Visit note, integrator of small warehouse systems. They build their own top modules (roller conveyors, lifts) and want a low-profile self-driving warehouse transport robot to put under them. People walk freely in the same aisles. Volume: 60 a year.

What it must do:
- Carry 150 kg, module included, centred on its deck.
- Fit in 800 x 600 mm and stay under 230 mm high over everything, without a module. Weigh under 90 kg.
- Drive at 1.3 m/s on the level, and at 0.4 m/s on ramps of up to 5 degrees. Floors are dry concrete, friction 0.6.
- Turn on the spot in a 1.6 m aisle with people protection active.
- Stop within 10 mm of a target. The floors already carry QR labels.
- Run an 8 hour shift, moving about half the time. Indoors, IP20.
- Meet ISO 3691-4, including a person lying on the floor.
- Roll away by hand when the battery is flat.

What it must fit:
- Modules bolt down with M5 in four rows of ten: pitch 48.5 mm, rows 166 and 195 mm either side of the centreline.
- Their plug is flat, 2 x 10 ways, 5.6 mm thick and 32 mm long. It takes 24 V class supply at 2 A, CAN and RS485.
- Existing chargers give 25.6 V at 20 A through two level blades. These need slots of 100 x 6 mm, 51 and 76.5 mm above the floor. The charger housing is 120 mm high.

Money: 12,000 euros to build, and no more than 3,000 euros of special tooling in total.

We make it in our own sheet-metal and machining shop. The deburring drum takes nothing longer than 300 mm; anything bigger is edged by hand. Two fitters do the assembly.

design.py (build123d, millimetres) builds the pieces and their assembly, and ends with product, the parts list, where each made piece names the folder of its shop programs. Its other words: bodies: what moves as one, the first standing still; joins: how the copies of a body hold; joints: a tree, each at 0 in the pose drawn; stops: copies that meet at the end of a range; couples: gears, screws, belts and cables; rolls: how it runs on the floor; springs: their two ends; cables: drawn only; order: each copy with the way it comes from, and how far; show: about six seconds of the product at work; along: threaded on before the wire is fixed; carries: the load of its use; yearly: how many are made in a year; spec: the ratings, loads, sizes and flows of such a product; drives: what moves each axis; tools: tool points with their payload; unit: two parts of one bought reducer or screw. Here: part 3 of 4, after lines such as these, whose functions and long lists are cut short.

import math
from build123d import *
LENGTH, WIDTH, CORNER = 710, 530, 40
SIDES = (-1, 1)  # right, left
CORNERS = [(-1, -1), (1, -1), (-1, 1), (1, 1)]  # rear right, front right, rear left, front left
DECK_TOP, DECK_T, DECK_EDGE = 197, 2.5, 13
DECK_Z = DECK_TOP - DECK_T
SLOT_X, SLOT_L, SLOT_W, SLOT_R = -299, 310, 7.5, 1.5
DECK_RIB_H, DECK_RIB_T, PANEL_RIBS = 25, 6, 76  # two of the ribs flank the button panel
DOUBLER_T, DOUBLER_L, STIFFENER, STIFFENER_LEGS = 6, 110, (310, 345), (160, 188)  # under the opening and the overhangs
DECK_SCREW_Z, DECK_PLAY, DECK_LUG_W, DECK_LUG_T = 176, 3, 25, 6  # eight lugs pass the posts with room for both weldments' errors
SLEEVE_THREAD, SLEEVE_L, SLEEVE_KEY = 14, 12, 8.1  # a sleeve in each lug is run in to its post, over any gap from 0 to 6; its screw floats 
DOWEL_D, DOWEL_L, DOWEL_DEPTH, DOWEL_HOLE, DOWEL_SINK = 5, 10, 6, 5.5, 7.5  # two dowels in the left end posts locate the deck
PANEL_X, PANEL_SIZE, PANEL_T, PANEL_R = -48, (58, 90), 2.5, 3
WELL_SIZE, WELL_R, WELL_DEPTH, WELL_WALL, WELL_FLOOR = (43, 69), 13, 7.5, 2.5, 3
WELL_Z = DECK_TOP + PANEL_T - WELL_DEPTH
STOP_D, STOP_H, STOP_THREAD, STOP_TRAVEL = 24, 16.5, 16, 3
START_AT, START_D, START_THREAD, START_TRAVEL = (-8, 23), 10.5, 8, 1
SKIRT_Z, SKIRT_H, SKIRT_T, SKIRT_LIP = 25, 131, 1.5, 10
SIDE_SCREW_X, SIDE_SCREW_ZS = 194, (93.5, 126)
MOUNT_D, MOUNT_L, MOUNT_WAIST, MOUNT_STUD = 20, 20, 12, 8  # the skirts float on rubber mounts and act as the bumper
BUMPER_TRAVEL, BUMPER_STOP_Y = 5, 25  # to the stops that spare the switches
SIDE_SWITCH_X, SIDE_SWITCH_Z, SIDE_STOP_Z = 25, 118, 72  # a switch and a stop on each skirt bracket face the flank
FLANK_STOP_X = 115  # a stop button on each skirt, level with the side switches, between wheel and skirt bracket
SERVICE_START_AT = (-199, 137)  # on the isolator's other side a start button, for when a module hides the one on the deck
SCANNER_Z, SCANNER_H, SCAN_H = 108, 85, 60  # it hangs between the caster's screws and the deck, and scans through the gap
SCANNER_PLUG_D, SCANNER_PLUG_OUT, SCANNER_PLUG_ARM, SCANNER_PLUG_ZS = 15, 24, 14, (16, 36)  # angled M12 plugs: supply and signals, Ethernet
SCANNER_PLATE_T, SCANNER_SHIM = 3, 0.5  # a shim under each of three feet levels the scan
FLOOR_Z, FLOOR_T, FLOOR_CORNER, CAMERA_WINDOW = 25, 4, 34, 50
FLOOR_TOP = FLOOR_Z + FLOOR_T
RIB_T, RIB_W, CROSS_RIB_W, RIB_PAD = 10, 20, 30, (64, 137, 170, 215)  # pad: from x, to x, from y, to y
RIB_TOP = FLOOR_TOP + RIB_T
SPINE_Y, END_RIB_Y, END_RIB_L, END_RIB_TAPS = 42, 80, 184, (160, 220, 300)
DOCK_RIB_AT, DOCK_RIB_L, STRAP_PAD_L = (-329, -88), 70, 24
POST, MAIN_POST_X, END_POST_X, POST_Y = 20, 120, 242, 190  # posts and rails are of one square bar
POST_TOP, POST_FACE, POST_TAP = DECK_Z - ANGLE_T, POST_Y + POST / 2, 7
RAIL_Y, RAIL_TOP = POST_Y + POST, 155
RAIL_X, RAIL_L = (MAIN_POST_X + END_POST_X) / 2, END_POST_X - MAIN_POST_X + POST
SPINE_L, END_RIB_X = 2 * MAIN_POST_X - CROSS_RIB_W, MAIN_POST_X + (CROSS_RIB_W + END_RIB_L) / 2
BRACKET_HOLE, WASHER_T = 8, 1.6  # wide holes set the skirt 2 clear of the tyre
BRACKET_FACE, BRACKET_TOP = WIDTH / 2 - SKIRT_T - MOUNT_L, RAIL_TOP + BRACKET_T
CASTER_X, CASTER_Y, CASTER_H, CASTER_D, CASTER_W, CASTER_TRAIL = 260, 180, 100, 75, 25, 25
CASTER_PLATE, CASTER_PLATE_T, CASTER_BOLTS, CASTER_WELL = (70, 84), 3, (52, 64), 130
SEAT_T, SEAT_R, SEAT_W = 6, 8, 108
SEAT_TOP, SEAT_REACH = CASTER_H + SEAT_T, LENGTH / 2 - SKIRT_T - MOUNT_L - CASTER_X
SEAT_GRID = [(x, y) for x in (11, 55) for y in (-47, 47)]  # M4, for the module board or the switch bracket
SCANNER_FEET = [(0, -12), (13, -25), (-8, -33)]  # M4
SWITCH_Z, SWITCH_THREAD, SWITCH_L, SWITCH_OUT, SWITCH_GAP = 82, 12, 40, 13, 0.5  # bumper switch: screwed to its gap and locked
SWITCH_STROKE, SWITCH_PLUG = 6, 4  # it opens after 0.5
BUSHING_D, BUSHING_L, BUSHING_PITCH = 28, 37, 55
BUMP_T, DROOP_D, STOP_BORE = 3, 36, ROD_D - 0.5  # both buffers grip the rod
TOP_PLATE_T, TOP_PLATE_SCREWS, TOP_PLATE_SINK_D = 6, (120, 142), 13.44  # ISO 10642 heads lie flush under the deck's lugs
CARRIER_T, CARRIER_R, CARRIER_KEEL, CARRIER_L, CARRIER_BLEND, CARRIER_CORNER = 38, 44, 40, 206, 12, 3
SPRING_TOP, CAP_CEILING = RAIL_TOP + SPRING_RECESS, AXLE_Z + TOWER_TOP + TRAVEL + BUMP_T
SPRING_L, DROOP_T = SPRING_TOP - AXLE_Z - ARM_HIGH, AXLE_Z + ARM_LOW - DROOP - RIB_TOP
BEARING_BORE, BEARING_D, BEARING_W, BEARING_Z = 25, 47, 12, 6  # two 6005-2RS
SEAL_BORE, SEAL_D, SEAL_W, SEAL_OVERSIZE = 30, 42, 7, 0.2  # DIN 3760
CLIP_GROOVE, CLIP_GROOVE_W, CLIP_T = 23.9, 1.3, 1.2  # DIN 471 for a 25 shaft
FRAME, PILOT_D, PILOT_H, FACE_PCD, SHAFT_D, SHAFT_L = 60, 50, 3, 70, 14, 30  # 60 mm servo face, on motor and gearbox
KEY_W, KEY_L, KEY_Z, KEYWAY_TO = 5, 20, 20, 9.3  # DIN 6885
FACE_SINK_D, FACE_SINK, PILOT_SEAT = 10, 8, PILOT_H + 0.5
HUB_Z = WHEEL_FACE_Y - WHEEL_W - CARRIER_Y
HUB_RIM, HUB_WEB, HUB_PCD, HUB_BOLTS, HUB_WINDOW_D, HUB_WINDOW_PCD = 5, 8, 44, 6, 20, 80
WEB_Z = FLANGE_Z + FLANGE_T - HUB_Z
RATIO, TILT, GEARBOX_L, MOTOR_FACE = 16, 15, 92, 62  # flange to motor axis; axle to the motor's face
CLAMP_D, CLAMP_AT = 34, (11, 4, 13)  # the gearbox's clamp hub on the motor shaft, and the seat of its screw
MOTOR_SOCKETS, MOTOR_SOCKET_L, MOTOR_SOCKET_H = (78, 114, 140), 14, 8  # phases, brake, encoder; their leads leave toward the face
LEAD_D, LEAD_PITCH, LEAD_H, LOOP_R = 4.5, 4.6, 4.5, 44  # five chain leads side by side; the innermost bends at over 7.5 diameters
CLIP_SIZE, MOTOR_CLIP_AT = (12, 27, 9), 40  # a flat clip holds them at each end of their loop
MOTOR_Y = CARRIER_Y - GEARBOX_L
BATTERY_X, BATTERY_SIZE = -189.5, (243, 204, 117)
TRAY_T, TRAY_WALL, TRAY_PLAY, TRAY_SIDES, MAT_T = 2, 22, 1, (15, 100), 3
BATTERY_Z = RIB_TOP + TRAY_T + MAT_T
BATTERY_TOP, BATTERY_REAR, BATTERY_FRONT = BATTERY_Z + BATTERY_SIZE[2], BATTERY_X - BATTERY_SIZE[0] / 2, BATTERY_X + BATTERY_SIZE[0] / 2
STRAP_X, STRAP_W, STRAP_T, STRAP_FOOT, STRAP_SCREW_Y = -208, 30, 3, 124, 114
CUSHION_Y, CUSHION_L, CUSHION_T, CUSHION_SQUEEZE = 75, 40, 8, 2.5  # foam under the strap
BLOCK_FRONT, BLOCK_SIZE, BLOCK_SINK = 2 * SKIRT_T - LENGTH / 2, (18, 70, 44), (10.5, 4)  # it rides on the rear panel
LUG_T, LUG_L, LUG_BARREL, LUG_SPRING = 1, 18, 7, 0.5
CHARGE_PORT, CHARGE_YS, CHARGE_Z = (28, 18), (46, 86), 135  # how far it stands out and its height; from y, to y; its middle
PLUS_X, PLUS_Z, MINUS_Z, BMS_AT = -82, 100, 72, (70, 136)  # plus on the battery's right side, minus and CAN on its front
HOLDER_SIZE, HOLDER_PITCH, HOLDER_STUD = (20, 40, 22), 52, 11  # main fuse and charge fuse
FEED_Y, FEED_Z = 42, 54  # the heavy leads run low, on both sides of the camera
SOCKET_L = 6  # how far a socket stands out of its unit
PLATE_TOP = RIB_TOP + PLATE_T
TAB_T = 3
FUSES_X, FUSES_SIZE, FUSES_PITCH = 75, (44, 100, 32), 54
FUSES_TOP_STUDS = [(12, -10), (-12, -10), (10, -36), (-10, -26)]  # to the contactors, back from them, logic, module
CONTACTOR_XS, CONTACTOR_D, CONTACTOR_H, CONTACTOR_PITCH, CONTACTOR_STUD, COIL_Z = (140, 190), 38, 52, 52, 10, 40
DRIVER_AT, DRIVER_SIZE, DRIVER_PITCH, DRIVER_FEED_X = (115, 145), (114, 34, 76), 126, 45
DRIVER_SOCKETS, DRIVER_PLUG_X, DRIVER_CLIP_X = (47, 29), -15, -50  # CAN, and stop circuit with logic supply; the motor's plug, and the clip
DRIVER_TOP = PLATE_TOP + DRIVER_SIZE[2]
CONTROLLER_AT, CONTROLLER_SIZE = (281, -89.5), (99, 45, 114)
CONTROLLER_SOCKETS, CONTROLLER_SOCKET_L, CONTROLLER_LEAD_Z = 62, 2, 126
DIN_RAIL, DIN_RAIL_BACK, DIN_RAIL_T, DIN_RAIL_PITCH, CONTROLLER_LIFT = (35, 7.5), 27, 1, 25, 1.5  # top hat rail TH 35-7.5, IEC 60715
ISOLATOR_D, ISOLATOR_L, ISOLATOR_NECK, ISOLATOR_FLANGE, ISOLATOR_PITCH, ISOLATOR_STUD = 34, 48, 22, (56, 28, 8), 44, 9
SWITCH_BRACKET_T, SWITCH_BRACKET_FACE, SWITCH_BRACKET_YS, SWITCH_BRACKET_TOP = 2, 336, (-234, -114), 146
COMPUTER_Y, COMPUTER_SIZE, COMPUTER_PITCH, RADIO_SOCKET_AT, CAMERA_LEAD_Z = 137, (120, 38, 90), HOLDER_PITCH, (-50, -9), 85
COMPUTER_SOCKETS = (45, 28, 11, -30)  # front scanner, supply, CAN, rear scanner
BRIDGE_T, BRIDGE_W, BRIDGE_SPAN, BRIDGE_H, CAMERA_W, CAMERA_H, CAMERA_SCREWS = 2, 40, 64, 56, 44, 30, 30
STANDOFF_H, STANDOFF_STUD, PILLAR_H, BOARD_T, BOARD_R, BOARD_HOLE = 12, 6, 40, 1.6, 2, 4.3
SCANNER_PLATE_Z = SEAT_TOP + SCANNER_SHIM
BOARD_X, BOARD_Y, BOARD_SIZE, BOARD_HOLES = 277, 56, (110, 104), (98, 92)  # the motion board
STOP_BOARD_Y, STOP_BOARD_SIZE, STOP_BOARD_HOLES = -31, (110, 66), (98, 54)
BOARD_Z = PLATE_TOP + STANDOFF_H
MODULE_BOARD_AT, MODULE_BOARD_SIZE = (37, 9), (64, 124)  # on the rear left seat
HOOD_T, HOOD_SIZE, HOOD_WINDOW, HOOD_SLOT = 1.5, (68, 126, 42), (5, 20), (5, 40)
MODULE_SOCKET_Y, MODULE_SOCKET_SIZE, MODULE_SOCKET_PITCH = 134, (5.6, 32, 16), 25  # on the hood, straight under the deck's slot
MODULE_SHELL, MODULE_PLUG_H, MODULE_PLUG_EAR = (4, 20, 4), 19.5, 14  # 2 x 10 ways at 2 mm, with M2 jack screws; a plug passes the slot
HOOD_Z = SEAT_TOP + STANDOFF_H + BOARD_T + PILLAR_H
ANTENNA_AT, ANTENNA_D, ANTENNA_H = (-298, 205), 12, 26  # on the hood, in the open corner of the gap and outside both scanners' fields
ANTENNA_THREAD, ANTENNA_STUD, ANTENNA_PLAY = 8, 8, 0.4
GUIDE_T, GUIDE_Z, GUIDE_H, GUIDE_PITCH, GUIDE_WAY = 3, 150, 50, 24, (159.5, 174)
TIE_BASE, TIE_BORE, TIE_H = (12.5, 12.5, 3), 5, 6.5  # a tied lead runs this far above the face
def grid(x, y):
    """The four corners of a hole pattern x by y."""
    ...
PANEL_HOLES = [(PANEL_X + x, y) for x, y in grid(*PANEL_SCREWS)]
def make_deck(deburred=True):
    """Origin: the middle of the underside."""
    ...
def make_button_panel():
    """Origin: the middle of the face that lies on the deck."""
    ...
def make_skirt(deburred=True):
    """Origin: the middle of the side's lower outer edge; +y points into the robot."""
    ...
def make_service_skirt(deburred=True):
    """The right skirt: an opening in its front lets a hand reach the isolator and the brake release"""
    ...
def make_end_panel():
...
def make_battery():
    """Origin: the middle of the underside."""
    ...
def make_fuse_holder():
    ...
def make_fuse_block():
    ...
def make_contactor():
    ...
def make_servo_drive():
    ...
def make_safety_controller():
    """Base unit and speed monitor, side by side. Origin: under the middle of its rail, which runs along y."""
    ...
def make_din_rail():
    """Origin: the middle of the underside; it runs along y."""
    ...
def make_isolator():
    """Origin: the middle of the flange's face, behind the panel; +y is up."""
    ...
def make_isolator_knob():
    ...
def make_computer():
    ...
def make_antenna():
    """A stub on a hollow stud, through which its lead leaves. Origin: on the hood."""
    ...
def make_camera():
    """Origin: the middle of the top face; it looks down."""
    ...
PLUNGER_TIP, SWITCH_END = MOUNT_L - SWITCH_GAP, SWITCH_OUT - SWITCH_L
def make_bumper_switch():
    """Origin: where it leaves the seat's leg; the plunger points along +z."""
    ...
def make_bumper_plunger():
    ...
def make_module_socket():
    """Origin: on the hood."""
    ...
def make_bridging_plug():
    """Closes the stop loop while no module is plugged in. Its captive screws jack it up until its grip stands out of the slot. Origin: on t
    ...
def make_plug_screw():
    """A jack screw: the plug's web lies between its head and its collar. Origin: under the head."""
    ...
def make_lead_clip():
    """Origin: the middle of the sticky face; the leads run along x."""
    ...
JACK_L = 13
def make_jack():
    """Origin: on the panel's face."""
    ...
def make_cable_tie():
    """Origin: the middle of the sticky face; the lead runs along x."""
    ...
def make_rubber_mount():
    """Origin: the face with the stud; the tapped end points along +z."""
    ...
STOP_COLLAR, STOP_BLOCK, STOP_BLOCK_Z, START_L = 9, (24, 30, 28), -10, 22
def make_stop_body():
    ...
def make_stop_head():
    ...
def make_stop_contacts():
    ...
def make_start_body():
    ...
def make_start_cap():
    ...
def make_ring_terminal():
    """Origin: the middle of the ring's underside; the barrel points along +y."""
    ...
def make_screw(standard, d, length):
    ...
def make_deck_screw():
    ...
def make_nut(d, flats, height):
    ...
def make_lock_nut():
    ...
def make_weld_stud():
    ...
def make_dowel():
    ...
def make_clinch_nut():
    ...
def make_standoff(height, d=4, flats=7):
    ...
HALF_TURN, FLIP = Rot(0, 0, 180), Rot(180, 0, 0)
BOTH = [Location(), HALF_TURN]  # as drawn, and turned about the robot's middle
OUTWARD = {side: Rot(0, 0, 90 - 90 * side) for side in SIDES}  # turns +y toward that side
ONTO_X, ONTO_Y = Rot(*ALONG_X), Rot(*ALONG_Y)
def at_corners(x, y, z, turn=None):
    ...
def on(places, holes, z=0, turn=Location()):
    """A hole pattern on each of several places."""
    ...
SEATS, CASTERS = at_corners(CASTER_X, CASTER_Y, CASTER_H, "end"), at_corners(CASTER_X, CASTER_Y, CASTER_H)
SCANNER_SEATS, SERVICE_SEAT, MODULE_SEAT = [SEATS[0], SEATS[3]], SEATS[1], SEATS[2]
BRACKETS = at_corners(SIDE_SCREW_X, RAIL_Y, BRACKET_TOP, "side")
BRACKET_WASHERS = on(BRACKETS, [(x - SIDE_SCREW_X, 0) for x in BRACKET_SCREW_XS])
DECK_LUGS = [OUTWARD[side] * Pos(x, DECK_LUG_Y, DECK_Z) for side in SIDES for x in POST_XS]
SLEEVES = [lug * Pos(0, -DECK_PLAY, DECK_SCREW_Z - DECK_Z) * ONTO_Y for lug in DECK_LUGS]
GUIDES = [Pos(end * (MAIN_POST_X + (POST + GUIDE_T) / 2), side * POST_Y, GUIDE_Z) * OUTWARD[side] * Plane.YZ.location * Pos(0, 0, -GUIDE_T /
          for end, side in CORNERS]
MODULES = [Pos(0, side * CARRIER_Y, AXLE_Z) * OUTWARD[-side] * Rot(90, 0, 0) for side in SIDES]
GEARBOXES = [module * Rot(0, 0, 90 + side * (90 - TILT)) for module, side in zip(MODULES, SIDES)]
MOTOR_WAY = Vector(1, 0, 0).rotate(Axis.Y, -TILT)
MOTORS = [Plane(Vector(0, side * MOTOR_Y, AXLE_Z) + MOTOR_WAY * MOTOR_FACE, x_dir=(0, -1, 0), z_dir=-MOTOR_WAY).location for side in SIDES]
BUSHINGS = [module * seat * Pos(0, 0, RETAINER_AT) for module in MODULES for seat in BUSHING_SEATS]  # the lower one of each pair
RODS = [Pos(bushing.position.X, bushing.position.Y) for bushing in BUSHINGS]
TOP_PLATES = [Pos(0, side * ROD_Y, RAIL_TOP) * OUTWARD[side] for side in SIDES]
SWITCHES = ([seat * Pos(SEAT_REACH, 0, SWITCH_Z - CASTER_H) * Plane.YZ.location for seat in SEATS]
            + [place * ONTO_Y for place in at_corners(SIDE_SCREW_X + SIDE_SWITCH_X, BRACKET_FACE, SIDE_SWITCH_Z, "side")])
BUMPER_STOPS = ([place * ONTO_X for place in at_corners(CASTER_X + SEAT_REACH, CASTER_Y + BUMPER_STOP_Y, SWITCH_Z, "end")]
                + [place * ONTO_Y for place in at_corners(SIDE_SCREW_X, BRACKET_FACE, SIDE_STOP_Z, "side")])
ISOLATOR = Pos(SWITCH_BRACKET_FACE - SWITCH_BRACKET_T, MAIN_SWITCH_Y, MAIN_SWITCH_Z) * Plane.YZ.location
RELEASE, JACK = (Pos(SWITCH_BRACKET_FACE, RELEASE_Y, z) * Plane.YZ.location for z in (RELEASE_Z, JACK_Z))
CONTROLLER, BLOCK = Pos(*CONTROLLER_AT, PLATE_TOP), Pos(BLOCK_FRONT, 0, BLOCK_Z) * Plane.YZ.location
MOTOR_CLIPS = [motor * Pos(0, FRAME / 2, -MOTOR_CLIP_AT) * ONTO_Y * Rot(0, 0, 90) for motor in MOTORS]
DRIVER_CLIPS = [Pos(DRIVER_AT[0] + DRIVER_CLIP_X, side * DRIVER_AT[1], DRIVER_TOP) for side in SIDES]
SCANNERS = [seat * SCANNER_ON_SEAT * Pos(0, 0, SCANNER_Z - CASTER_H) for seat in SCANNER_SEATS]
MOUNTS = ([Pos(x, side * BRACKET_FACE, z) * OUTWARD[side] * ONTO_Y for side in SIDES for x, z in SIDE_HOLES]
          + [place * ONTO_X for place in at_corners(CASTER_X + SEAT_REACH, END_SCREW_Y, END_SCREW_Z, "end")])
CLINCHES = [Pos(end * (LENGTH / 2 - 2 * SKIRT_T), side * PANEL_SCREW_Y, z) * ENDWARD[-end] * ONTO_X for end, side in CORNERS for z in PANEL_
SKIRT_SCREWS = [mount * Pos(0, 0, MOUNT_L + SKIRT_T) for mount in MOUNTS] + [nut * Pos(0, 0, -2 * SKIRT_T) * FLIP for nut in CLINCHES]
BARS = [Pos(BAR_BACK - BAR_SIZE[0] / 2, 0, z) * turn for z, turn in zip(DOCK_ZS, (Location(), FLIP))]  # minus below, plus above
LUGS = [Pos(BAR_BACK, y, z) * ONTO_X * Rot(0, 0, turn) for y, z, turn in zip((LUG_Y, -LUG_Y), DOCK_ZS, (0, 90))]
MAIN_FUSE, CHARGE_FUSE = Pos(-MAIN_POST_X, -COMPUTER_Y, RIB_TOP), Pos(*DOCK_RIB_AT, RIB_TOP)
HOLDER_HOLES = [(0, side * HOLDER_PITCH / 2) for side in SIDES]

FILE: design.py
WELL, START = Pos(PANEL_X, 0, WELL_Z), Pos(PANEL_X + START_AT[0], START_AT[1], WELL_Z)
FLANK_STOPS = [turn * Pos(FLANK_STOP_X, -WIDTH / 2, SIDE_SWITCH_Z) * Rot(90, 0, 0) for turn in BOTH]  # right, left
SERVICE_START = Pos(SWITCH_BRACKET_FACE, *SERVICE_START_AT) * Plane.YZ.location
STOP_BUTTONS = [(WELL, WELL_FLOOR), *((place, SKIRT_T) for place in FLANK_STOPS)]  # each with its panel's thickness
START_BUTTONS = [(START, WELL_FLOOR), (SERVICE_START, SWITCH_BRACKET_T)]
MODULE_BOARD = MODULE_SEAT * Pos(*MODULE_BOARD_AT, SEAT_T + STANDOFF_H)
MODULE_SOCKET = Pos(SLOT_X, MODULE_SOCKET_Y, HOOD_Z + HOOD_T)
BRIDGING_PLUG = MODULE_SOCKET * Pos(0, 0, MODULE_SOCKET_SIZE[2])
ANTENNA = Pos(*ANTENNA_AT, HOOD_Z + HOOD_T)
CAMERA_TOP = Pos(0, 0, RIB_TOP + BRIDGE_H)
TIE_X, TIE_Y, CROSSING_X = CASTER_X + SEAT_REACH + SWITCH_END - SWITCH_PLUG, 46, -57  # each bumper lead leaves its seat inward
TIES = [*(place * FLIP * Rot(0, 0, 90) for place in at_corners(TIE_X, CASTER_Y - TIE_Y, CASTER_H)),
        *(CAMERA_TOP * Pos(0, y, BRIDGE_T) for y in (0, START_AT[1])), *(Pos(CROSSING_X, side * SPINE_Y, RIB_TOP) * Rot(0, 0, 90) for side in SIDES)]
HERE = [Location()]

if __name__ == "__main__":
    floor_plate, cross_rib, spine_rib, end_rib, caster_seat = make_floor_plate(), make_cross_rib(), make_spine_rib(), make_end_rib(), make_caster_seat()
    main_post, end_post, side_rail, skirt_bracket, cable_guide = make_main_post(), make_end_post(), make_side_rail(), make_skirt_bracket(), make_cable_guide()
    caster_plate, caster_fork, caster_wheel = make_caster_plate(), make_caster_fork(), make_caster_wheel()
    guide_rod, spring, bump_stop, droop_stop = make_guide_rod(), make_spring(), make_bump_stop(), make_droop_stop()
    top_plate, rod_cap, top_plate_screw = make_top_plate(), make_rod_cap(), make_screw("ISO10642", 6, 20)
    ball_bushing, bushing_spacer, bushing_circlip = make_ball_bushing(), make_bushing_spacer(), make_bushing_circlip()
    deck_lug, deck_sleeve, deck_screw, plug_screw = make_deck_lug(), make_deck_sleeve(), make_deck_screw(), make_plug_screw()

    carrier, wheel_shaft, spacer_ring, hub, tyre = make_carrier(), make_wheel_shaft(), make_spacer_ring(), make_hub(), make_tyre()
    bearing_inner, bearing_outer, shaft_seal, circlip, key = make_bearing_inner(), make_bearing_outer(), make_shaft_seal(), make_circlip(), make_key()
    gearbox_housing, gearbox_output, gearbox_input = make_gearbox_housing(), make_gearbox_output(), make_gearbox_input()
    motor_case, motor_stator, motor_rotor = make_motor_case(), make_motor_stator(), make_motor_rotor()
    motor_brake, motor_encoder = make_motor_brake(), make_motor_encoder()
    contactor, servo_drive, contact_bar, ring_terminal = make_contactor(), make_servo_drive(), make_contact_bar(), make_ring_terminal()
    scanner, scanner_plate, rubber_mount, cable_tie = make_scanner(), make_scanner_plate(), make_rubber_mount(), make_cable_tie()
    bumper_switch, bumper_plunger, switch_nut = make_bumper_switch(), make_bumper_plunger(), make_nut(SWITCH_THREAD, 18, 6)
    deck_angle, deck_rib, deck_stiffener, end_panel = make_deck_angle(), make_deck_rib(), make_deck_stiffener(), make_end_panel()
    strap_pad, battery_cushion, fuse_holder = make_strap_pad(), make_battery_cushion(), make_fuse_holder()
    button_body, button_cap, button_nut = make_start_body(), make_start_cap(), make_nut(START_THREAD, 11, 3)
    stop_body, stop_head, stop_nut, stop_contacts = make_stop_body(), make_stop_head(), make_nut(STOP_THREAD, 20, 4), make_stop_contacts()
    standoff, pillar, bumper_stop = make_standoff(STANDOFF_H), make_standoff(PILLAR_H), make_standoff(MOUNT_L - BUMPER_TRAVEL, 6, 10)
    dome = {size: make_screw("ISO7380", *size) for size in ((4, 5), (4, 8), (5, 8), (5, 10), (5, 12), (6, 8), (6, 16))}
    cap = {size: make_screw("ISO4762", *size) for size in ((2, 6), (3, 6), (4, 12), (5, 16), (5, 40), (6, 10), (6, 16))}
    countersunk, clinch_nut, washer, spring_washer = make_screw("ISO10642", 3, 10), make_clinch_nut(), ring(12, 6.4, WASHER_T), ring(10, 5.3, LUG_SPRING)
    scanner_shim, lead_clip, dowel = ring(8, 4.1, SCANNER_SHIM), make_lead_clip(), make_dowel()
    weld_stud, block_washer, lock_nut = make_weld_stud(), ring(10, 5.3, 1), make_lock_nut()
    assembly = Compound(children=[
        Pos(0, 0, FLOOR_Z) * floor_plate,  # Floor plate-1
        *[turn * Pos(MAIN_POST_X, 0, FLOOR_TOP) * cross_rib for turn in BOTH],  # Cross rib
        *[Pos(0, side * SPINE_Y, RIB_TOP - RIB_T / 2) * spine_rib for side in SIDES],  # Spine rib
        *[place * end_rib for place in at_corners(END_RIB_X, END_RIB_Y, RIB_TOP - RIB_T / 2, "end")],  # End rib
        Pos(*DOCK_RIB_AT, RIB_TOP - RIB_T / 2) * Rot(0, 0, 90) * make_dock_rib(),  # Dock rib-1
        *[Pos(STRAP_X, side * STRAP_SCREW_Y, RIB_TOP - RIB_T / 2) * strap_pad for side in SIDES],  # Strap pad
        *[place * caster_seat for place in SEATS],  # Caster seat
        *[place * main_post for place in at_corners(MAIN_POST_X, POST_Y, POST_TOP, "side")],  # Main post
        *[place * end_post for place in at_corners(END_POST_X, POST_Y, POST_TOP, "side")],  # End post
        *[place * side_rail for place in at_corners(RAIL_X, RAIL_Y, RAIL_TOP - POST / 2, "end")],  # Side rail
        *[place * Pos(0, BRACKET_FACE - RAIL_Y) * FLIP * skirt_bracket for place in BRACKETS],  # Skirt bracket
        *[place * washer for place in BRACKET_WASHERS],  # Bracket washer
        *[place * Pos(0, 0, WASHER_T) * dome[6, 16] for place in BRACKET_WASHERS],  # Bracket screw
        *[place * cable_guide for place in GUIDES],  # Cable guide
        *[place * ONTO_X * dome[4, 8] for z in GUIDE_SCREW_ZS for place in at_corners(MAIN_POST_X + POST / 2 + GUIDE_T, POST_Y, z, "end")],  # Guide screw
        *[place * caster_plate for place in CASTERS],  # Caster plate
        *[place * caster_fork for place in CASTERS],  # Caster fork
        *[place * Pos(CASTER_AXLE) * ONTO_Y * caster_wheel for place in CASTERS],  # Caster wheel
        *[place * cap[6, 10] for place in on(CASTERS, grid(*CASTER_BOLTS), -CASTER_PLATE_T, FLIP)],  # Caster screw
        *[place * Pos(0, 0, RIB_TOP) * guide_rod for place in RODS],  # Guide rod
        *[place * Pos(0, 0, RIB_TOP) * droop_stop for place in RODS],  # Droop stop
        *[place * Pos(0, 0, CAP_CEILING - BUMP_T) * bump_stop for place in RODS],  # Bump stop
        *[place * Pos(0, 0, SPRING_TOP - SPRING_L) * spring for place in RODS],  # Spring
        *[place * top_plate for place in TOP_PLATES],  # Top plate
        *[place * Pos(0, 0, SPRING_TOP) * rod_cap for place in RODS],  # Rod cap
        *[place * top_plate_screw for place in on(TOP_PLATES, TOP_PLATE_HOLES, TOP_PLATE_T)],  # Top plate screw
        *[place * carrier for place in MODULES],  # Carrier
        *[place * Pos(0, 0, z) * ball_bushing for place in BUSHINGS for z in (BUSHING_PITCH, 0)],  # Ball bushing
        *[place * Pos(0, 0, BUSHING_L) * bushing_spacer for place in BUSHINGS],  # Bushing spacer
        *[place * bushing_circlip for place in BUSHINGS],  # Bushing circlip
        *[place * Pos(0, 0, BEARING_Z + k * BEARING_W) * bearing_outer for place in MODULES for k in (1, 0)],  # Bearing outer ring
        *[place * Pos(0, 0, BEARING_Z + k * BEARING_W) * bearing_inner for place in MODULES for k in (1, 0)],  # Bearing inner ring
        *[place * Pos(0, 0, CARRIER_T - SEAL_W) * shaft_seal for place in MODULES],  # Shaft seal
        *[place * wheel_shaft for place in MODULES],  # Wheel shaft
        *[place * Pos(0, 0, BEARING_Z - CLIP_T) * circlip for place in MODULES],  # Circlip
        *[place * Pos(0, 0, PILOT_H) * spacer_ring for place in MODULES],  # Spacer ring
        *[place * gearbox_housing for place in GEARBOXES],  # Gearbox housing
        *[place * gearbox_output for place in MODULES],  # Gearbox output
        *[place * gearbox_input for place in MOTORS],  # Gearbox input
        *[place * Pos(SHAFT_D / 2 - 3, 0, KEY_Z) * key for place in MODULES],  # Key
        *[place * Pos(CLAMP_AT) * ONTO_Y * cap[4, 12] for place in MOTORS],  # Clamp screw
        *[place * cap[5, 40] for place in on(GEARBOXES, FACE_HOLES, CARRIER_T - FACE_SINK)],  # Gearbox screw
        *[place * motor_case for place in MOTORS],  # Motor case
        *[place * motor_stator for place in MOTORS],  # Motor stator
        *[place * motor_rotor for place in MOTORS],  # Motor rotor
        *[place * motor_brake for place in MOTORS],  # Motor brake
        *[place * motor_encoder for place in MOTORS],  # Motor encoder
        *[place * cap[5, 16] for place in on(MOTORS, FACE_HOLES, -8, FLIP)],  # Motor screw
        *[place * Pos(0, 0, HUB_Z) * hub for place in MODULES],  # Hub
        *[place * Pos(0, 0, HUB_Z) * tyre for place in MODULES],  # Tyre
        *[place * cap[6, 16] for place in on(MODULES, HUB_HOLES, HUB_Z + WEB_Z + HUB_WEB)],  # Hub screw
        Pos(0, 0, RIB_TOP) * make_electronics_plate(),  # Electronics plate-1
        *[place * dome[5, 12] for place in on(HERE, PLATE_HOLES, PLATE_TOP)],  # Plate screw
        Pos(FUSES_X, 0, PLATE_TOP) * make_fuse_block(),  # Fuse block-1
        *[Pos(x, 0, PLATE_TOP) * contactor for x in CONTACTOR_XS],  # Contactor
        *[Pos(DRIVER_AT[0], side * DRIVER_AT[1], PLATE_TOP) * servo_drive for side in SIDES],  # Servo drive
        *[place * dome[4, 8] for place in on(HERE, UNIT_FEET, PLATE_TOP + TAB_T)],  # Unit screw
        *[place * lead_clip for place in MOTOR_CLIPS + DRIVER_CLIPS],  # Lead clip
        CONTROLLER * make_din_rail(),  # DIN rail-1
        *[place * dome[4, 5] for place in on(HERE, DIN_RAIL_FEET, PLATE_TOP + DIN_RAIL_T)],  # Rail screw
        CONTROLLER * make_safety_controller(),  # Safety controller-1
        *[place * standoff for place in on(HERE, BOARD_FEET, PLATE_TOP) + on([MODULE_SEAT], SEAT_GRID, SEAT_T)],  # Standoff
        Pos(BOARD_X, STOP_BOARD_Y, BOARD_Z) * make_stop_board(),  # Stop board-1
        Pos(BOARD_X, BOARD_Y, BOARD_Z) * make_motion_board(),  # Motion board-1
        *[place * dome[4, 8] for place in on(HERE, BOARD_FEET, BOARD_Z + BOARD_T)],  # Board screw
        MODULE_BOARD * make_module_board(),  # Module board-1
        MODULE_SOCKET * make_module_socket(),  # Module socket-1
        BRIDGING_PLUG * make_bridging_plug(),  # Bridging plug-1
        *[place * cap[2, 6] for place in on([MODULE_SOCKET], JACK_SCREWS, -HOOD_T, FLIP)],  # Socket screw
        *[place * plug_screw for place in on([BRIDGING_PLUG], JACK_SCREWS, MODULE_PLUG_EAR)],  # Plug screw
        *[place * pillar for place in on([MODULE_BOARD], MODULE_BOARD_HOLES, BOARD_T)],  # Hood pillar
        MODULE_BOARD * Pos(0, 0, BOARD_T + PILLAR_H) * make_hood(),  # Hood-1
        *[place * dome[4, 8] for place in on([MODULE_SEAT], SEAT_GRID, HOOD_Z + HOOD_T - CASTER_H)],  # Hood screw
        ANTENNA * make_antenna(),  # Antenna-1
        ANTENNA * Pos(0, 0, -HOOD_T) * FLIP * button_nut,  # Antenna nut-1
        *[place * scanner_shim for place in on(SCANNER_SEATS, SCANNER_FEET, SEAT_T)],  # Levelling shim
        *[place * Pos(0, 0, SCANNER_PLATE_Z - SCANNER_Z) * scanner_plate for place in SCANNERS],  # Scanner plate
        *[place * scanner for place in SCANNERS],  # Laser scanner
        *[place * hole * Pos(0, 0, SCANNER_PLATE_T) * dome[5, 12] for place in SCANNERS for hole in SCANNER_HOLES],  # Scanner screw
        *[place * dome[4, 8] for place in on(SCANNER_SEATS, SCANNER_FEET, SCANNER_PLATE_Z + SCANNER_PLATE_T - CASTER_H)],  # Scanner plate screw
        Pos(0, 0, RIB_TOP) * make_camera_bridge(),  # Camera bridge-1
        CAMERA_TOP * make_camera(),  # Floor camera-1
        *[place * cap[3, 6] for place in on([CAMERA_TOP], grid(CAMERA_SCREWS, CAMERA_SCREWS), BRIDGE_T)],  # Camera screw
        *[Pos(0, side * SPINE_Y, RIB_TOP + BRIDGE_T) * dome[5, 8] for side in SIDES],  # Bridge screw
        Pos(-MAIN_POST_X, COMPUTER_Y, RIB_TOP) * make_computer(),  # Navigation computer-1
        *[Pos(-MAIN_POST_X, y, RIB_TOP + TAB_T) * dome[5, 8] for y in COMPUTER_TAP_YS],  # Computer screw
        MAIN_FUSE * fuse_holder,  # Main fuse-1
        *[place * dome[5, 10] for place in on([MAIN_FUSE, CHARGE_FUSE], HOLDER_HOLES, TAB_T)],  # Fuse screw
        SERVICE_SEAT * Pos(0, 0, SEAT_T) * make_switch_bracket(),  # Switch bracket-1
        *[place * dome[4, 8] for place in on([SERVICE_SEAT], SEAT_GRID, SEAT_T + SWITCH_BRACKET_T)],  # Switch bracket screw
        ISOLATOR * make_isolator(),  # Isolator-1
        ISOLATOR * Pos(0, 0, SWITCH_BRACKET_T) * make_isolator_knob(),  # Isolator knob-1
        *[ISOLATOR * Pos(side * ISOLATOR_PITCH / 2, 0, SWITCH_BRACKET_T) * dome[4, 8] for side in SIDES],  # Isolator screw
        RELEASE * button_body,  # Release button body-1
        RELEASE * button_cap,  # Release button cap-1
        RELEASE * Pos(0, 0, -SWITCH_BRACKET_T) * FLIP * button_nut,  # Release button nut-1
        JACK * make_jack(),  # Rescue jack-1
        JACK * Pos(0, 0, -SWITCH_BRACKET_T) * FLIP * button_nut,  # Jack nut-1
        BLOCK * make_contact_block(),  # Contact block-1
        *[place * weld_stud for place in on([BLOCK], BLOCK_HOLES)],  # Block stud
        *[place * block_washer for place in on([BLOCK], BLOCK_HOLES, BLOCK_SIZE[0])],  # Block washer
        *[place * lock_nut for place in on([BLOCK], BLOCK_HOLES, BLOCK_SIZE[0] + 1)],  # Block nut
        *[place * contact_bar for place in BARS],  # Contact bar
        *[place * dome[5, 10] for place in on([BLOCK], BAR_SCREW_HOLES, BLOCK_SIZE[0] - BLOCK_SINK[1])],  # Bar screw
        *[place * ring_terminal for place in LUGS],  # Ring terminal
        *[place * Pos(0, 0, LUG_T) * spring_washer for place in LUGS],  # Terminal washer
        *[place * Pos(0, 0, LUG_T + LUG_SPRING) * dome[5, 8] for place in LUGS],  # Terminal screw
        CHARGE_FUSE * fuse_holder,  # Charge fuse-1
        Pos(BATTERY_X, 0, RIB_TOP) * make_battery_tray(),  # Battery tray-1
        *[place * dome[5, 8] for place in on([Pos(BATTERY_X, 0)], TRAY_HOLES, RIB_TOP + TRAY_T)],  # Tray screw
        Pos(BATTERY_X, 0, BATTERY_Z - MAT_T) * make_battery_mat(),  # Battery mat-1
        Pos(BATTERY_X, 0, BATTERY_Z) * make_battery(),  # Battery-1
        *[Pos(STRAP_X, side * CUSHION_Y, BATTERY_TOP) * battery_cushion for side in SIDES],  # Battery cushion
        Pos(STRAP_X, 0, RIB_TOP) * make_battery_strap(),  # Battery strap-1
        *[Pos(STRAP_X, side * STRAP_SCREW_Y, RIB_TOP + STRAP_T) * dome[5, 10] for side in SIDES],  # Strap screw
        *[place * bumper_switch for place in SWITCHES],  # Bumper switch
        *[place * bumper_plunger for place in SWITCHES],  # Bumper plunger
        *[place * switch_nut for place in SWITCHES],  # Switch nut
        *[place * bumper_stop for place in BUMPER_STOPS],  # Bumper stop
        *[place * cable_tie for place in TIES],  # Cable tie
        Pos(0, 0, DECK_Z) * make_deck(),  # Deck-1
        *[OUTWARD[side] * Pos(0, ANGLE_HEEL, DECK_Z) * Rot(0, 180, 0) * deck_angle for side in SIDES],  # Deck angle
        *[place * deck_lug for place in DECK_LUGS],  # Deck lug
        *[Pos(x, 0, DECK_Z - DECK_RIB_H / 2) * deck_rib for x in DECK_RIB_XS],  # Deck rib
        *[turn * Pos(0, 0, DECK_Z - DOUBLER_T) * deck_stiffener for turn in BOTH],  # Deck stiffener
        Pos(PANEL_X, 0, DECK_Z - DOUBLER_T) * make_panel_doubler(),  # Panel doubler-1
        *[Pos(end * END_POST_X, POST_Y, POST_TOP - DOWEL_DEPTH) * dowel for end in (-1, 1)],  # Deck dowel
        *[place * deck_sleeve for place in SLEEVES],  # Deck sleeve
        *[place * Pos(0, 0, SLEEVE_L) * deck_screw for place in SLEEVES],  # Deck screw
        Pos(PANEL_X, 0, DECK_TOP) * make_button_panel(),  # Button panel-1
        *[place * countersunk for place in on(HERE, PANEL_HOLES, DECK_TOP + PANEL_T)],  # Panel screw
        *[place * stop_body for place, _ in STOP_BUTTONS],  # Stop button body
        *[place * stop_head for place, _ in STOP_BUTTONS],  # Stop button head
        *[place * Pos(0, 0, -wall) * FLIP * stop_nut for place, wall in STOP_BUTTONS],  # Stop button nut
        *[place * Pos(0, 0, STOP_BLOCK_Z) * stop_contacts for place, _ in STOP_BUTTONS],  # Stop contact block
        *[place * button_body for place, _ in START_BUTTONS],  # Start button body
        *[place * button_cap for place, _ in START_BUTTONS],  # Start button cap
        *[place * Pos(0, 0, -wall) * FLIP * button_nut for place, wall in START_BUTTONS],  # Start button nut
        *[place * rubber_mount for place in MOUNTS],  # Rubber mount
        Pos(0, -WIDTH / 2, SKIRT_Z) * make_service_skirt(),  # Service skirt-1
        HALF_TURN * Pos(0, -WIDTH / 2, SKIRT_Z) * make_skirt(),  # Skirt-1
        *[turn * Pos(SKIRT_T - LENGTH / 2, 0, SKIRT_Z) * end_panel for turn in BOTH],  # End panel
        *[place * clinch_nut for place in CLINCHES],  # Clinch nut
        *[place * dome[6, 8] for place in SKIRT_SCREWS],  # Skirt screw
    ])


# ================================================================ Harness

PLUG_H = 10  # a lead leaves its keyed JST plug this far above the board
PLUG_Z, MODULE_PLUG_Z = BOARD_Z + BOARD_T + PLUG_H, SEAT_TOP + STANDOFF_H + BOARD_T + PLUG_H
STOP_PLUGS = {  # the middle of each socket, in the robot's x and y
    "supply": (228, -16.5), "contactor A": (228, -46), "contactor B": (228, -31), "stop button": (239, -27), "start button": (239, -42),
    "computer": (241, -5), "module": (273, -5), "left bumper": (295, -5), "motion board": (312, -5), "left drive": (254, -14), "front scanner": (281, -14),
    "right bumper": (243, -59), "service start": (250.5, -59), "jack": (258, -59), "release": (267, -59),
    "right drive": (278, -59), "rear scanner": (295, -59),
    "outputs": (CONTROLLER_AT[0] - CONTROLLER_SOCKETS / 2, -38), "inputs": (CONTROLLER_AT[0] + CONTROLLER_SOCKETS / 2, -38)}
MOTION_PLUGS = {"battery": (229, 82), "right drive": (236, 26), "left drive": (236, 60), "computer": (247, 101), "module": (266, 86),
                "stop board": (300, 11)}
MODULE_PLUGS = {"supply": (-265, 175), "signals": (-265, 149), "right bumper": (-317, 117), "left bumper": (-284, 117), "module": (-289, MODULE_SOCKET_Y)}
LANE_IN, LANE_OUT, CORRIDOR = 163.5, 170, 222  # two stacks of cables in the guides, and one between the motors and the boards
NET_Z = 152  # the scanners' Ethernet leads, in the guides


def cable(d, finish, corners):
    """A fixed lead along straight runs, with bends of over three diameters."""
    points = [Vector(p) for p in corners]
    ways = [(b - a).normalized() for a, b in zip(points, points[1:])]
    through = [(points[0], ways[0])]
    for corner, before, after in zip(points[1:], ways, ways[1:]):
        reach = 3.2 * d * math.tan(math.radians(before.get_angle(after)) / 2)
        through += [(corner - before * reach, before), (corner + after * reach, after)]
    through.append((points[-1], ways[-1]))
    return {"d": d, "finish": finish, "through": [["frame", tuple(p), tuple(way)] for p, way in through]}


def down_to(plug, z, end=PLUG_Z):
    return [(*plug, z), (*plug, end)]

def by_corridor(start, plug):
    """A level run from start along the corridor, and down to a plug."""
    _, y, z = start
    return [start, (CORRIDOR, y, z), (CORRIDOR, plug[1], z), *down_to(plug, z)]


def arch(start, end, z):
    return [start, (*start[:2], z), (*end[:2], z), end]


RED, BLACK, ORANGE, GREEN, GREY, YELLOW, BLUE = (f"{colour} rubber" for colour in ("red", "black", "orange", "green", "grey", "yellow", "blue"))
HAND = {-1: "right", 1: "left"}


def power_cables():
    fuses_in, fuses_out = (FUSES_X + end * (FUSES_SIZE[0] / 2 + SOCKET_L) for end in (-1, 1))
    out, back, logic, module = ((FUSES_X + x, y, PLATE_TOP + FUSES_SIZE[2] + SOCKET_L) for x, y in FUSES_TOP_STUDS)
    (a_in, a_out), (b_out, b_in) = ([(x, side * CONTACTOR_STUD, PLATE_TOP + CONTACTOR_H + SOCKET_L) for side in SIDES] for x in CONTACTOR_XS)
    (main_out, main_in), (charge_out, charge_in) = ([tuple((holder * Pos(0, side * HOLDER_STUD, HOLDER_SIZE[2] + SOCKET_L)).position) for side in SIDES]
                                                    for holder in (MAIN_FUSE, CHARGE_FUSE))
    lower, upper = ((ISOLATOR * Pos(0, way * ISOLATOR_STUD, -ISOLATOR_L - SOCKET_L)).position for way in (-1, 1))
    minus_lug, plus_lug = (tuple((lug * Pos(0, LUG_L, LUG_BARREL / 2 + 0.3)).position) for lug in LUGS)
    drive_x, drive_y = DRIVER_AT[0] + DRIVER_FEED_X, DRIVER_AT[1] - DRIVER_SIZE[1] / 2 - SOCKET_L
    supply_x, supply_y = STOP_PLUGS["supply"]
    port = (BATTERY_REAR - CHARGE_PORT[0] / 2, CHARGE_YS[1] - 8)
    return [
        cable(5.5, RED, [(PLUS_X, -BATTERY_SIZE[1] / 2 - SOCKET_L, PLUS_Z), (PLUS_X, main_in[1], PLUS_Z), (*main_in[:2], PLUS_Z), main_in]),
        cable(5.5, RED, [main_out, (*main_out[:2], 95), (-100, -LANE_IN, 141), (200, -LANE_IN, 141), upper - Vector(25, 0), upper]),
        cable(5.5, RED, [lower, lower - Vector(25, 0), (190, -LANE_IN, 134), (-46, -LANE_IN, 134), (-46, -LANE_IN, FEED_Z), (-46, -FEED_Y, FEED_Z),
                         (fuses_in, -FEED_Y, FEED_Z)]),
        cable(5.5, BLACK, [(BATTERY_FRONT + SOCKET_L, FEED_Y, MINUS_Z), (-40, FEED_Y, MINUS_Z), (20, FEED_Y, FEED_Z), (fuses_in, FEED_Y, FEED_Z)]),
        cable(5.5, RED, arch(out, a_in, 121)),
        cable(5.5, RED, arch(a_out, b_in, 121)),
        cable(5.5, RED, arch(b_out, back, 133)),
        *(cable(8, BLACK, [(fuses_out, side * FEED_Y, FEED_Z), (drive_x, side * FEED_Y, FEED_Z), (drive_x, side * drive_y, FEED_Z)])
          for side in SIDES),
        *(cable(3, BLACK, by_corridor(tuple((place * Pos(0, 0, -length)).position), STOP_PLUGS[name]))
          for place, length, name in ((RELEASE, START_L, "release"), (JACK, JACK_L, "jack"))),
        cable(5, BLACK, arch(logic, (supply_x, supply_y - 2, PLUG_Z), 108)),
        cable(2.5, RED, arch(module, (supply_x, supply_y + 4, PLUG_Z), 108)),
        # the two leads from the contact bars follow the rear panel as it gives
        cable(4.5, BLACK, [minus_lug, (minus_lug[0], port[1], minus_lug[2]), (minus_lug[0], port[1], 78), (*port, 108), (*port, CHARGE_Z - CHARGE_PORT[1] / 2)]),
        cable(4.5, RED, arch(plus_lug, charge_in, 120)),
        cable(4.5, RED, [charge_out, (*charge_out[:2], CHARGE_Z), (charge_out[0], CHARGE_YS[0], CHARGE_Z)]),
    ]


def motor_cables(side, motor):
    """Between the clips on the motor and on the drive the leads stand free in a level loop, about 260 long, which twists as the wheel rises and falls."""
    carrier, level, leads = f"{HAND[side]} carrier", DRIVER_TOP + LEAD_H, []
    on_motor = lambda lane, behind: (motor * Pos(lane * LEAD_PITCH, FRAME / 2 + LEAD_H, -behind)).position
    clip = on_motor(0, MOTOR_CLIP_AT - CLIP_SIZE[0] / 2)
    swing = math.degrees(math.acos((DRIVER_AT[1] - MOTOR_Y) / (2 * LOOP_R)))  # it first swings inward, to make room for the radius
    centre = Vector(clip.X - 2 * LOOP_R * math.sin(math.radians(swing)), side * (DRIVER_AT[1] - LOOP_R))
    phases, brake, encoder = MOTOR_SOCKETS
    for lane, socket, finish in ((-2, encoder, GREEN), *((lane, phases, ORANGE) for lane in (-1, 0, 1)), (2, brake, BLACK)):
        radius = LOOP_R + side * lane * LEAD_PITCH
        through = [(carrier, on_motor(lane, behind), -MOTOR_WAY) for behind in (socket - MOTOR_SOCKET_L / 2, MOTOR_CLIP_AT - CLIP_SIZE[0] / 2)]
        for body, angle, z in ((carrier, -swing, (clip.Z + level) / 2), (carrier, 30, level), ("frame", 150, level), ("frame", 180, level)):
            spoke, way = (Vector(v).rotate(Axis.Z, -side * angle) for v in ((0, -side, 0), (-1, 0, 0)))
            through.append((body, centre + spoke * radius + (0, 0, z), way))
        through.append(("frame", (DRIVER_AT[0] + DRIVER_PLUG_X - MOTOR_SOCKET_L / 2, centre.Y + side * radius, level), (1, 0, 0)))
        leads.append({"d": LEAD_D, "finish": finish, "through": [[body, tuple(p), tuple(way)] for body, p, way in through]})
    return leads


def drive_cables(side):
    y, plug = side * DRIVER_AT[1], MOTION_PLUGS[f"{HAND[side]} drive"]
    bus, stop = ((DRIVER_AT[0] + x, y) for x in DRIVER_SOCKETS)
    run = [(plug[0], y, 140)] if side > 0 else [(CORRIDOR, y, 140), (CORRIDOR, 0, 140)]
    return [cable(4, GREY, [(*bus, DRIVER_TOP + SOCKET_L), (*bus, 140), *run, *down_to(plug, 140)]),
            cable(5, YELLOW, [(*stop, DRIVER_TOP + SOCKET_L), *by_corridor((*stop, 148), STOP_PLUGS[f"{HAND[side]} drive"])])]


def along_lane(y, z, plug):
    """The front end of a run through the cable guides."""
    return [(plug[0], y, z), *down_to(plug, z)]


def signal_cables():
    (rear_power, rear_net), (front_power, front_net) = (
        [[tuple((scanner * plug * Pos(-SCANNER_PLUG_ARM - run, 0)).position) for run in (0, straight)] for plug, straight in zip(SCANNER_PLUGS, (18, 5))]
        for scanner in SCANNERS)  # the straight start of each lead
    computer_top, ports = RIB_TOP + COMPUTER_SIZE[2] + SOCKET_L, [(x - MAIN_POST_X, COMPUTER_Y) for x in COMPUTER_SOCKETS]
    from_computer = lambda port, z: [(*port, computer_top), (*port, z), (port[0] + 45, LANE_IN, z)]
    from_module = lambda plug, z: [(*plug, MODULE_PLUG_Z - 6), (-235, plug[1], MODULE_PLUG_Z - 6), (-165, LANE_OUT, z)]
    bms_y, bms_z = BMS_AT
    rear_right, rear_left = MODULE_PLUGS["right bumper"], MODULE_PLUGS["left bumper"]
    under_seat, on_bridge, on_ribs, behind = CASTER_H - TIE_H, RIB_TOP + BRIDGE_H + BRIDGE_T + TIE_H, RIB_TOP + TIE_H, BATTERY_REAR - 4
    from_switch = [[(end * TIE_X, side * (CASTER_Y - y), z) for y, z in ((SWITCH_PLUG, SWITCH_Z), (14, SWITCH_Z), (36, under_seat))] for end, side in CORNERS]
    plug_y, round_seat = BRACKET_FACE + SWITCH_END - SWITCH_PLUG, CASTER_Y + SEAT_W / 2 + 8
    side_to_end = [(SIDE_SCREW_X + SIDE_SWITCH_X + SWITCH_PLUG, plug_y, SIDE_SWITCH_Z), (243, plug_y, SIDE_SWITCH_Z), (243, round_seat, SIDE_SWITCH_Z),
                   (TIE_X, round_seat, SWITCH_Z), (TIE_X, CASTER_Y + SWITCH_PLUG, SWITCH_Z)]
    block_x, block_y = FLANK_STOP_X + STOP_BLOCK[0] / 2 + SOCKET_L, WIDTH / 2 + STOP_BLOCK_Z - 18
    side_to_stop = [(SIDE_SCREW_X + SIDE_SWITCH_X - SWITCH_PLUG, plug_y, SIDE_SWITCH_Z), (block_x + 11, plug_y, SIDE_SWITCH_Z),
                    (block_x + 11, block_y, SIDE_SWITCH_Z), (block_x, block_y, SIDE_SWITCH_Z)]
    controller_side = CONTROLLER_AT[1] + CONTROLLER_SIZE[1] / 2 + CONTROLLER_SOCKET_L
    socket, header = (SLOT_X, MODULE_SOCKET_Y), MODULE_PLUGS["module"]
    radio = (RADIO_SOCKET_AT[0] - MAIN_POST_X, RADIO_SOCKET_AT[1] + COMPUTER_Y)

    def from_deck(start, plug, over):
        """A button's lead hangs in a loop, so that the deck can be lifted and unplugged."""
        y, z = start[-1][1:]
        return cable(4, YELLOW, [*start, (24, y, z), (24, y, 130), (-42, y, 130), (-42, y, on_bridge), (46, y, on_bridge), (46, y, over), (90, y, over),
                                 (190, plug[1], over), *down_to(plug, over)])

    return [
        *(cable(3, GREY, [(x, -CONTACTOR_D / 2 - 2, PLATE_TOP + COIL_Z), (x, STOP_PLUGS[name][1], PLATE_TOP + COIL_Z),
                          *down_to(STOP_PLUGS[name], PLATE_TOP + COIL_Z)])
          for x, name in zip(CONTACTOR_XS, ("contactor A", "contactor B"))),
        from_deck([(PANEL_X + STOP_BLOCK[0] / 2 + SOCKET_L, 0, WELL_Z + STOP_BLOCK_Z - 18)], STOP_PLUGS["stop button"], 146),
        from_deck([tuple((START * Pos(0, 0, -drop)).position) for drop in (START_L, START_L + 13)], STOP_PLUGS["start button"], 153),
        *(cable(6.5, YELLOW, [(STOP_PLUGS[name][0], controller_side, CONTROLLER_LEAD_Z), *down_to(STOP_PLUGS[name], CONTROLLER_LEAD_Z)])
          for name in ("outputs", "inputs")),
        *(cable(3, YELLOW, [(end * x, side * y, z) for x, y, z in side_to_end]) for end, side in CORNERS),
        # the flanks' stop buttons join the loop at a side switch's tee plug; their leads follow the skirts as they give
        *(cable(3, YELLOW, [(-side * x, side * y, z) for x, y, z in side_to_stop]) for side in SIDES),
        cable(3, YELLOW, [tuple((SERVICE_START * Pos(0, 0, -START_L)).position), (292, *SERVICE_START_AT),
                          *by_corridor((262, -172, 111), STOP_PLUGS["service start"])]),  # inboard of the end post, under the isolator's leads
        cable(3, YELLOW, [*from_switch[1], *by_corridor((TIE_X, -118, under_seat), STOP_PLUGS["right bumper"])]),
        cable(3, YELLOW, [*from_switch[3], (TIE_X, 118, under_seat), *down_to(STOP_PLUGS["left bumper"], under_seat)]),
        cable(3, YELLOW, [*from_switch[0], (-TIE_X, -122, under_seat), (behind, -108, under_seat), (behind, 95, under_seat), (behind, 95, 141),
                          *down_to(rear_right, 141, MODULE_PLUG_Z)]),
        cable(3, YELLOW, [*from_switch[2], (-TIE_X, 105.5, under_seat), (-TIE_X, 105.5, 141), *down_to(rear_left, 141, MODULE_PLUG_Z)]),
        cable(1.2, GREY, [(*socket, HOOD_Z + HOOD_T), (*socket, 150), (*header, 138), (*header, MODULE_PLUG_Z)]),  # flat, 20 cores
        cable(5, YELLOW, [*rear_power, (-165, -LANE_OUT, 134), (100, -LANE_OUT, 134),
                          *by_corridor((170, -LANE_OUT, 156), STOP_PLUGS["rear scanner"])]),
        cable(5, YELLOW, [*front_power, *down_to(STOP_PLUGS["front scanner"], front_power[0][2])]),
        cable(5, BLUE, [*rear_net, (-165, -LANE_OUT, NET_Z), (-110, -LANE_OUT, NET_Z), (CROSSING_X, -154, NET_Z), (CROSSING_X, -154, on_ribs),
                        (CROSSING_X, 110, on_ribs), (CROSSING_X, 110, 154), (ports[3][0] + 25, 110, 154), *down_to(ports[3], 154, computer_top)]),
        cable(5, BLUE, [*from_computer(ports[0], NET_Z), (215, LANE_IN, NET_Z), (262, front_net[0][1], NET_Z), *front_net[::-1]]),
        cable(5, BLACK, [*from_computer(ports[1], 158), *along_lane(LANE_IN, 158, STOP_PLUGS["computer"])]),
        cable(5, GREY, [*from_computer(ports[2], 157)[:2], (ports[2][0] + 50, LANE_IN, 144), *along_lane(LANE_IN, 144, MOTION_PLUGS["computer"])]),
        cable(2.8, BLACK, [(*ANTENNA_AT, HOOD_Z + HOOD_T - ANTENNA_STUD), (*ANTENNA_AT, 141), (-270, 160, 141),
                           *down_to(radio, 150, computer_top)]),  # RG174, inboard of the end post
        cable(4, BLACK, [(-(CAMERA_W + SOCKET_L) / 2, 0, CAMERA_LEAD_Z), (-39, 0, CAMERA_LEAD_Z), (-39, COMPUTER_Y, CAMERA_LEAD_Z),
                         (COMPUTER_SIZE[0] / 2 + SOCKET_L - MAIN_POST_X, COMPUTER_Y, CAMERA_LEAD_Z)]),
        cable(4, GREY, [(BATTERY_FRONT + SOCKET_L, bms_y, bms_z), (-45, bms_y, bms_z), (-45, LANE_IN, bms_z),
                        *along_lane(LANE_IN, bms_z, MOTION_PLUGS["battery"])]),
        cable(6, YELLOW, [*from_module(MODULE_PLUGS["supply"], 134), *along_lane(LANE_OUT, 134, STOP_PLUGS["module"])]),
        cable(6, GREY, [*from_module(MODULE_PLUGS["signals"], 142), *along_lane(LANE_OUT, 142, MOTION_PLUGS["module"])]),
        cable(3, GREY, arch((*STOP_PLUGS["motion board"], PLUG_Z), (*MOTION_PLUGS["stop board"], PLUG_Z), PLUG_Z + 12)),
    ]


# ================================================================ Product

def each(name, last, first=1, step=1):
    return [f"{name}-{k}" for k in range(first, last + 1, step)]


def share(k, *names):
    """The copies that belong to the k-th of several like assemblies: (name, how many each has), or a name for one."""
    return [copy for name, count in (n if isinstance(n, tuple) else (n, 1) for n in names) for copy in each(name, k * count, (k - 1) * count + 1)]


def made(name, material, finish, **more):
    return {name: {"folder": name.lower().replace(" ", "_"), "material": material, "finish": finish, **more}}


def unit(bought, *parts):
    """The parts of one bought unit: (name, finish, material, grams) and its threads."""
    return {name: {"bought": bought, "finish": finish, "material": material, "grams": grams, **({"threads": threads} if threads else {})}
            for name, finish, material, grams, *threads in parts}


def thread(d, pitch, start, end, male=False):
    return {"male": male, "d": d, "pitch": pitch, "from": start, "to": end}


def standard(bought, *names):
    return {name: {"bought": bought} for name in names}


def put(copies, way=(0, 0, 1), travel=220):
    return {"put": [copies] if isinstance(copies, str) else copies, "from": tuple(way), "travel": travel}


def put_by(copies, *moves):
    return {"put": [copies] if isinstance(copies, str) else copies, "path": moves}


def first(*copies):
    return {"put": list(copies)}


def standoff_threads(height, d=4, pitch=0.7):
    return thread(d, pitch, (0, 0, 0), (0, 0, -STANDOFF_STUD), True), thread(d, pitch, (0, 0, height), (0, 0, height - 9))


STEEL, SHEET, STAINLESS, ALLOY, ALLOY_SHEET = "mild steel S235", "steel DC01", "stainless steel 304", "aluminium 6061-T6", "aluminium 5052-H32"
FRAME_PAINT, SATIN = "black paint", "stainless steel"
MOTOR_PARTS = ("Motor case", "Motor stator", "Motor rotor", "Motor brake", "Motor encoder")
GEARBOX_PARTS = ("Gearbox housing", "Gearbox output", "Gearbox input")
CASTER_NAMES = [f"{'rear' if end < 0 else 'front'} {HAND[side]} caster" for end, side in CORNERS]
DRIVES = list(enumerate(SIDES, 1))
BELOW = (0, 0, -1)

PIECES = {
    **made("Deck", STAINLESS, SATIN), **made("Deck angle", STAINLESS, SATIN), **made("Deck rib", STAINLESS, SATIN),
    **made("Deck stiffener", STAINLESS, SATIN), **made("Panel doubler", STAINLESS, SATIN),
    **made("Skirt", STAINLESS, SATIN), **made("Service skirt", STAINLESS, SATIN),
    **made("End panel", SHEET, "#868687 paint"), **made("Button panel", "acetal (POM)", "white plastic"),
    **{name: piece for part in ("Floor plate", "Cross rib", "Spine rib", "End rib", "Dock rib", "Strap pad", "Caster seat", "Main post",
                                "End post", "Side rail")
       for name, piece in made(part, STEEL, FRAME_PAINT).items()},
    **made("Skirt bracket", STEEL, "#4a4846 paint"), **made("Top plate", STEEL, FRAME_PAINT),
    **made("Guide rod", "hardened shaft steel", "steel"), **made("Spring", "spring steel", "blackened steel"),
    **made("Bump stop", "TPU", "#6b6030 plastic"), **made("Droop stop", "rubber NBR", "black rubber"),
    **made("Carrier", ALLOY, "black anodised aluminium"), **made("Wheel shaft", "steel C45", "blackened steel"),
    **made("Spacer ring", "free-cutting steel 11SMnPb30", "blackened steel"),
    **made("Hub", ALLOY, "aluminium"), **made("Tyre", "rubber", "#c2ad72 plastic"),
    **made("Battery tray", SHEET, FRAME_PAINT), **made("Battery mat", "rubber NBR", "black rubber"), **made("Battery strap", SHEET, "zinc steel"),
    **made("Battery cushion", "foam", "black rubber"), **made("Switch bracket", SHEET, FRAME_PAINT),
    **made("Contact block", "PA12", "#868687 plastic"), **made("Contact bar", "copper", "nickel"),
    **made("Electronics plate", ALLOY_SHEET, "aluminium"), **made("Scanner plate", SHEET, "zinc steel"),
    **made("Camera bridge", ALLOY_SHEET, "aluminium"),
    **made("Hood", ALLOY_SHEET, "aluminium"), **made("Cable guide", "acetal (POM)", "black plastic"),
    **made("Stop board", "FR4", "green plastic"), **made("Motion board", "FR4", "green plastic"), **made("Module board", "FR4", "green plastic"),
    **made("Rod cap", STEEL, FRAME_PAINT), **made("Bushing spacer", ALLOY, "aluminium"),
    **made("Deck lug", STAINLESS, SATIN,
           threads=[thread(SLEEVE_THREAD, 1, (0, DECK_LUG_T, DECK_SCREW_Z - DECK_Z), (0, 0, DECK_SCREW_Z - DECK_Z))]),
    **made("Deck sleeve", "brass C360", "brass", threads=[thread(SLEEVE_THREAD, 1, (0, 0, 0), (0, 0, SLEEVE_L), True)]),
    **unit("brushless servo motor 24 V 400 W 3000 rpm 1.27 N m, 60 mm frame, with 1.3 N m spring brake and two-channel encoder",
           ("Motor case", "black paint", ALLOY, 380), ("Motor stator", "copper", "copper", 680), ("Motor rotor", "steel", "steel C45", 400),
           ("Motor brake", "dark grey paint", "steel C45", 380), ("Motor encoder", "black plastic", "PBT-GF30", 60)),
    **unit(f"right-angle planetary gearbox {RATIO}:1, 60 mm frame, 44 N m",
           ("Gearbox housing", "black anodised aluminium", ALLOY, 1000, *(thread(5, 0.8, (x, y, 0), (x, y, -12)) for x, y in FACE_HOLES),
            *(thread(5, 0.8, (MOTOR_FACE, y, z - GEARBOX_L), (MOTOR_FACE - 12, y, z - GEARBOX_L)) for y, z in FACE_HOLES)),
           ("Gearbox output", "steel", "steel C45", 680),
           ("Gearbox input", "steel", "steel C45", 220, thread(4, 0.7, (CLAMP_AT[0], -0.75, CLAMP_AT[2]), (CLAMP_AT[0], -11, CLAMP_AT[2])))),
    **unit("parallel key DIN 6885 A 5x5x20", ("Key", "steel", "steel C45", 4)),
    **standard("BEARING 6005", "Bearing outer ring", "Bearing inner ring"),
    **unit("shaft seal DIN 3760 A 30x42x7", ("Shaft seal", "black rubber", "rubber NBR", 8)),
    "Circlip": {"bought": "circlip DIN 471 25x1.2", "finish": "blackened steel", "material": "spring steel", "grams": 2, "flexible": True},
    **unit("linear ball bushing LM16UU", ("Ball bushing", "steel", "bearing steel 100Cr6", 70)),
    "Bushing circlip": {"bought": "circlip DIN 472 28x1.2", "finish": "blackened steel", "material": "spring steel", "grams": 2, "flexible": True},
    **unit("swivel caster 75 mm, polyurethane wheel, ball race, 100 kg",
           ("Caster plate", "zinc steel", STEEL, 250), ("Caster fork", "zinc steel", STEEL, 240), ("Caster wheel", "#c2ad72 plastic", "PA6", 180)),
    **unit("LiFePO4 battery 25.6 V 40 Ah with protection board, thermistor and CAN, 60 A, 20 A charge port that is dead until docked",
           ("Battery", "#24282e paint", STEEL, 10000)),
    **unit("battery isolator switch 48 V 100 A",
           ("Isolator", "black plastic", "PA6-GF30", 110,
            *(thread(4, 0.7, (side * ISOLATOR_PITCH / 2, 0, 0), (side * ISOLATOR_PITCH / 2, 0, -ISOLATOR_FLANGE[2])) for side in SIDES)),
           ("Isolator knob", "red plastic", "PA6-GF30", 6)),
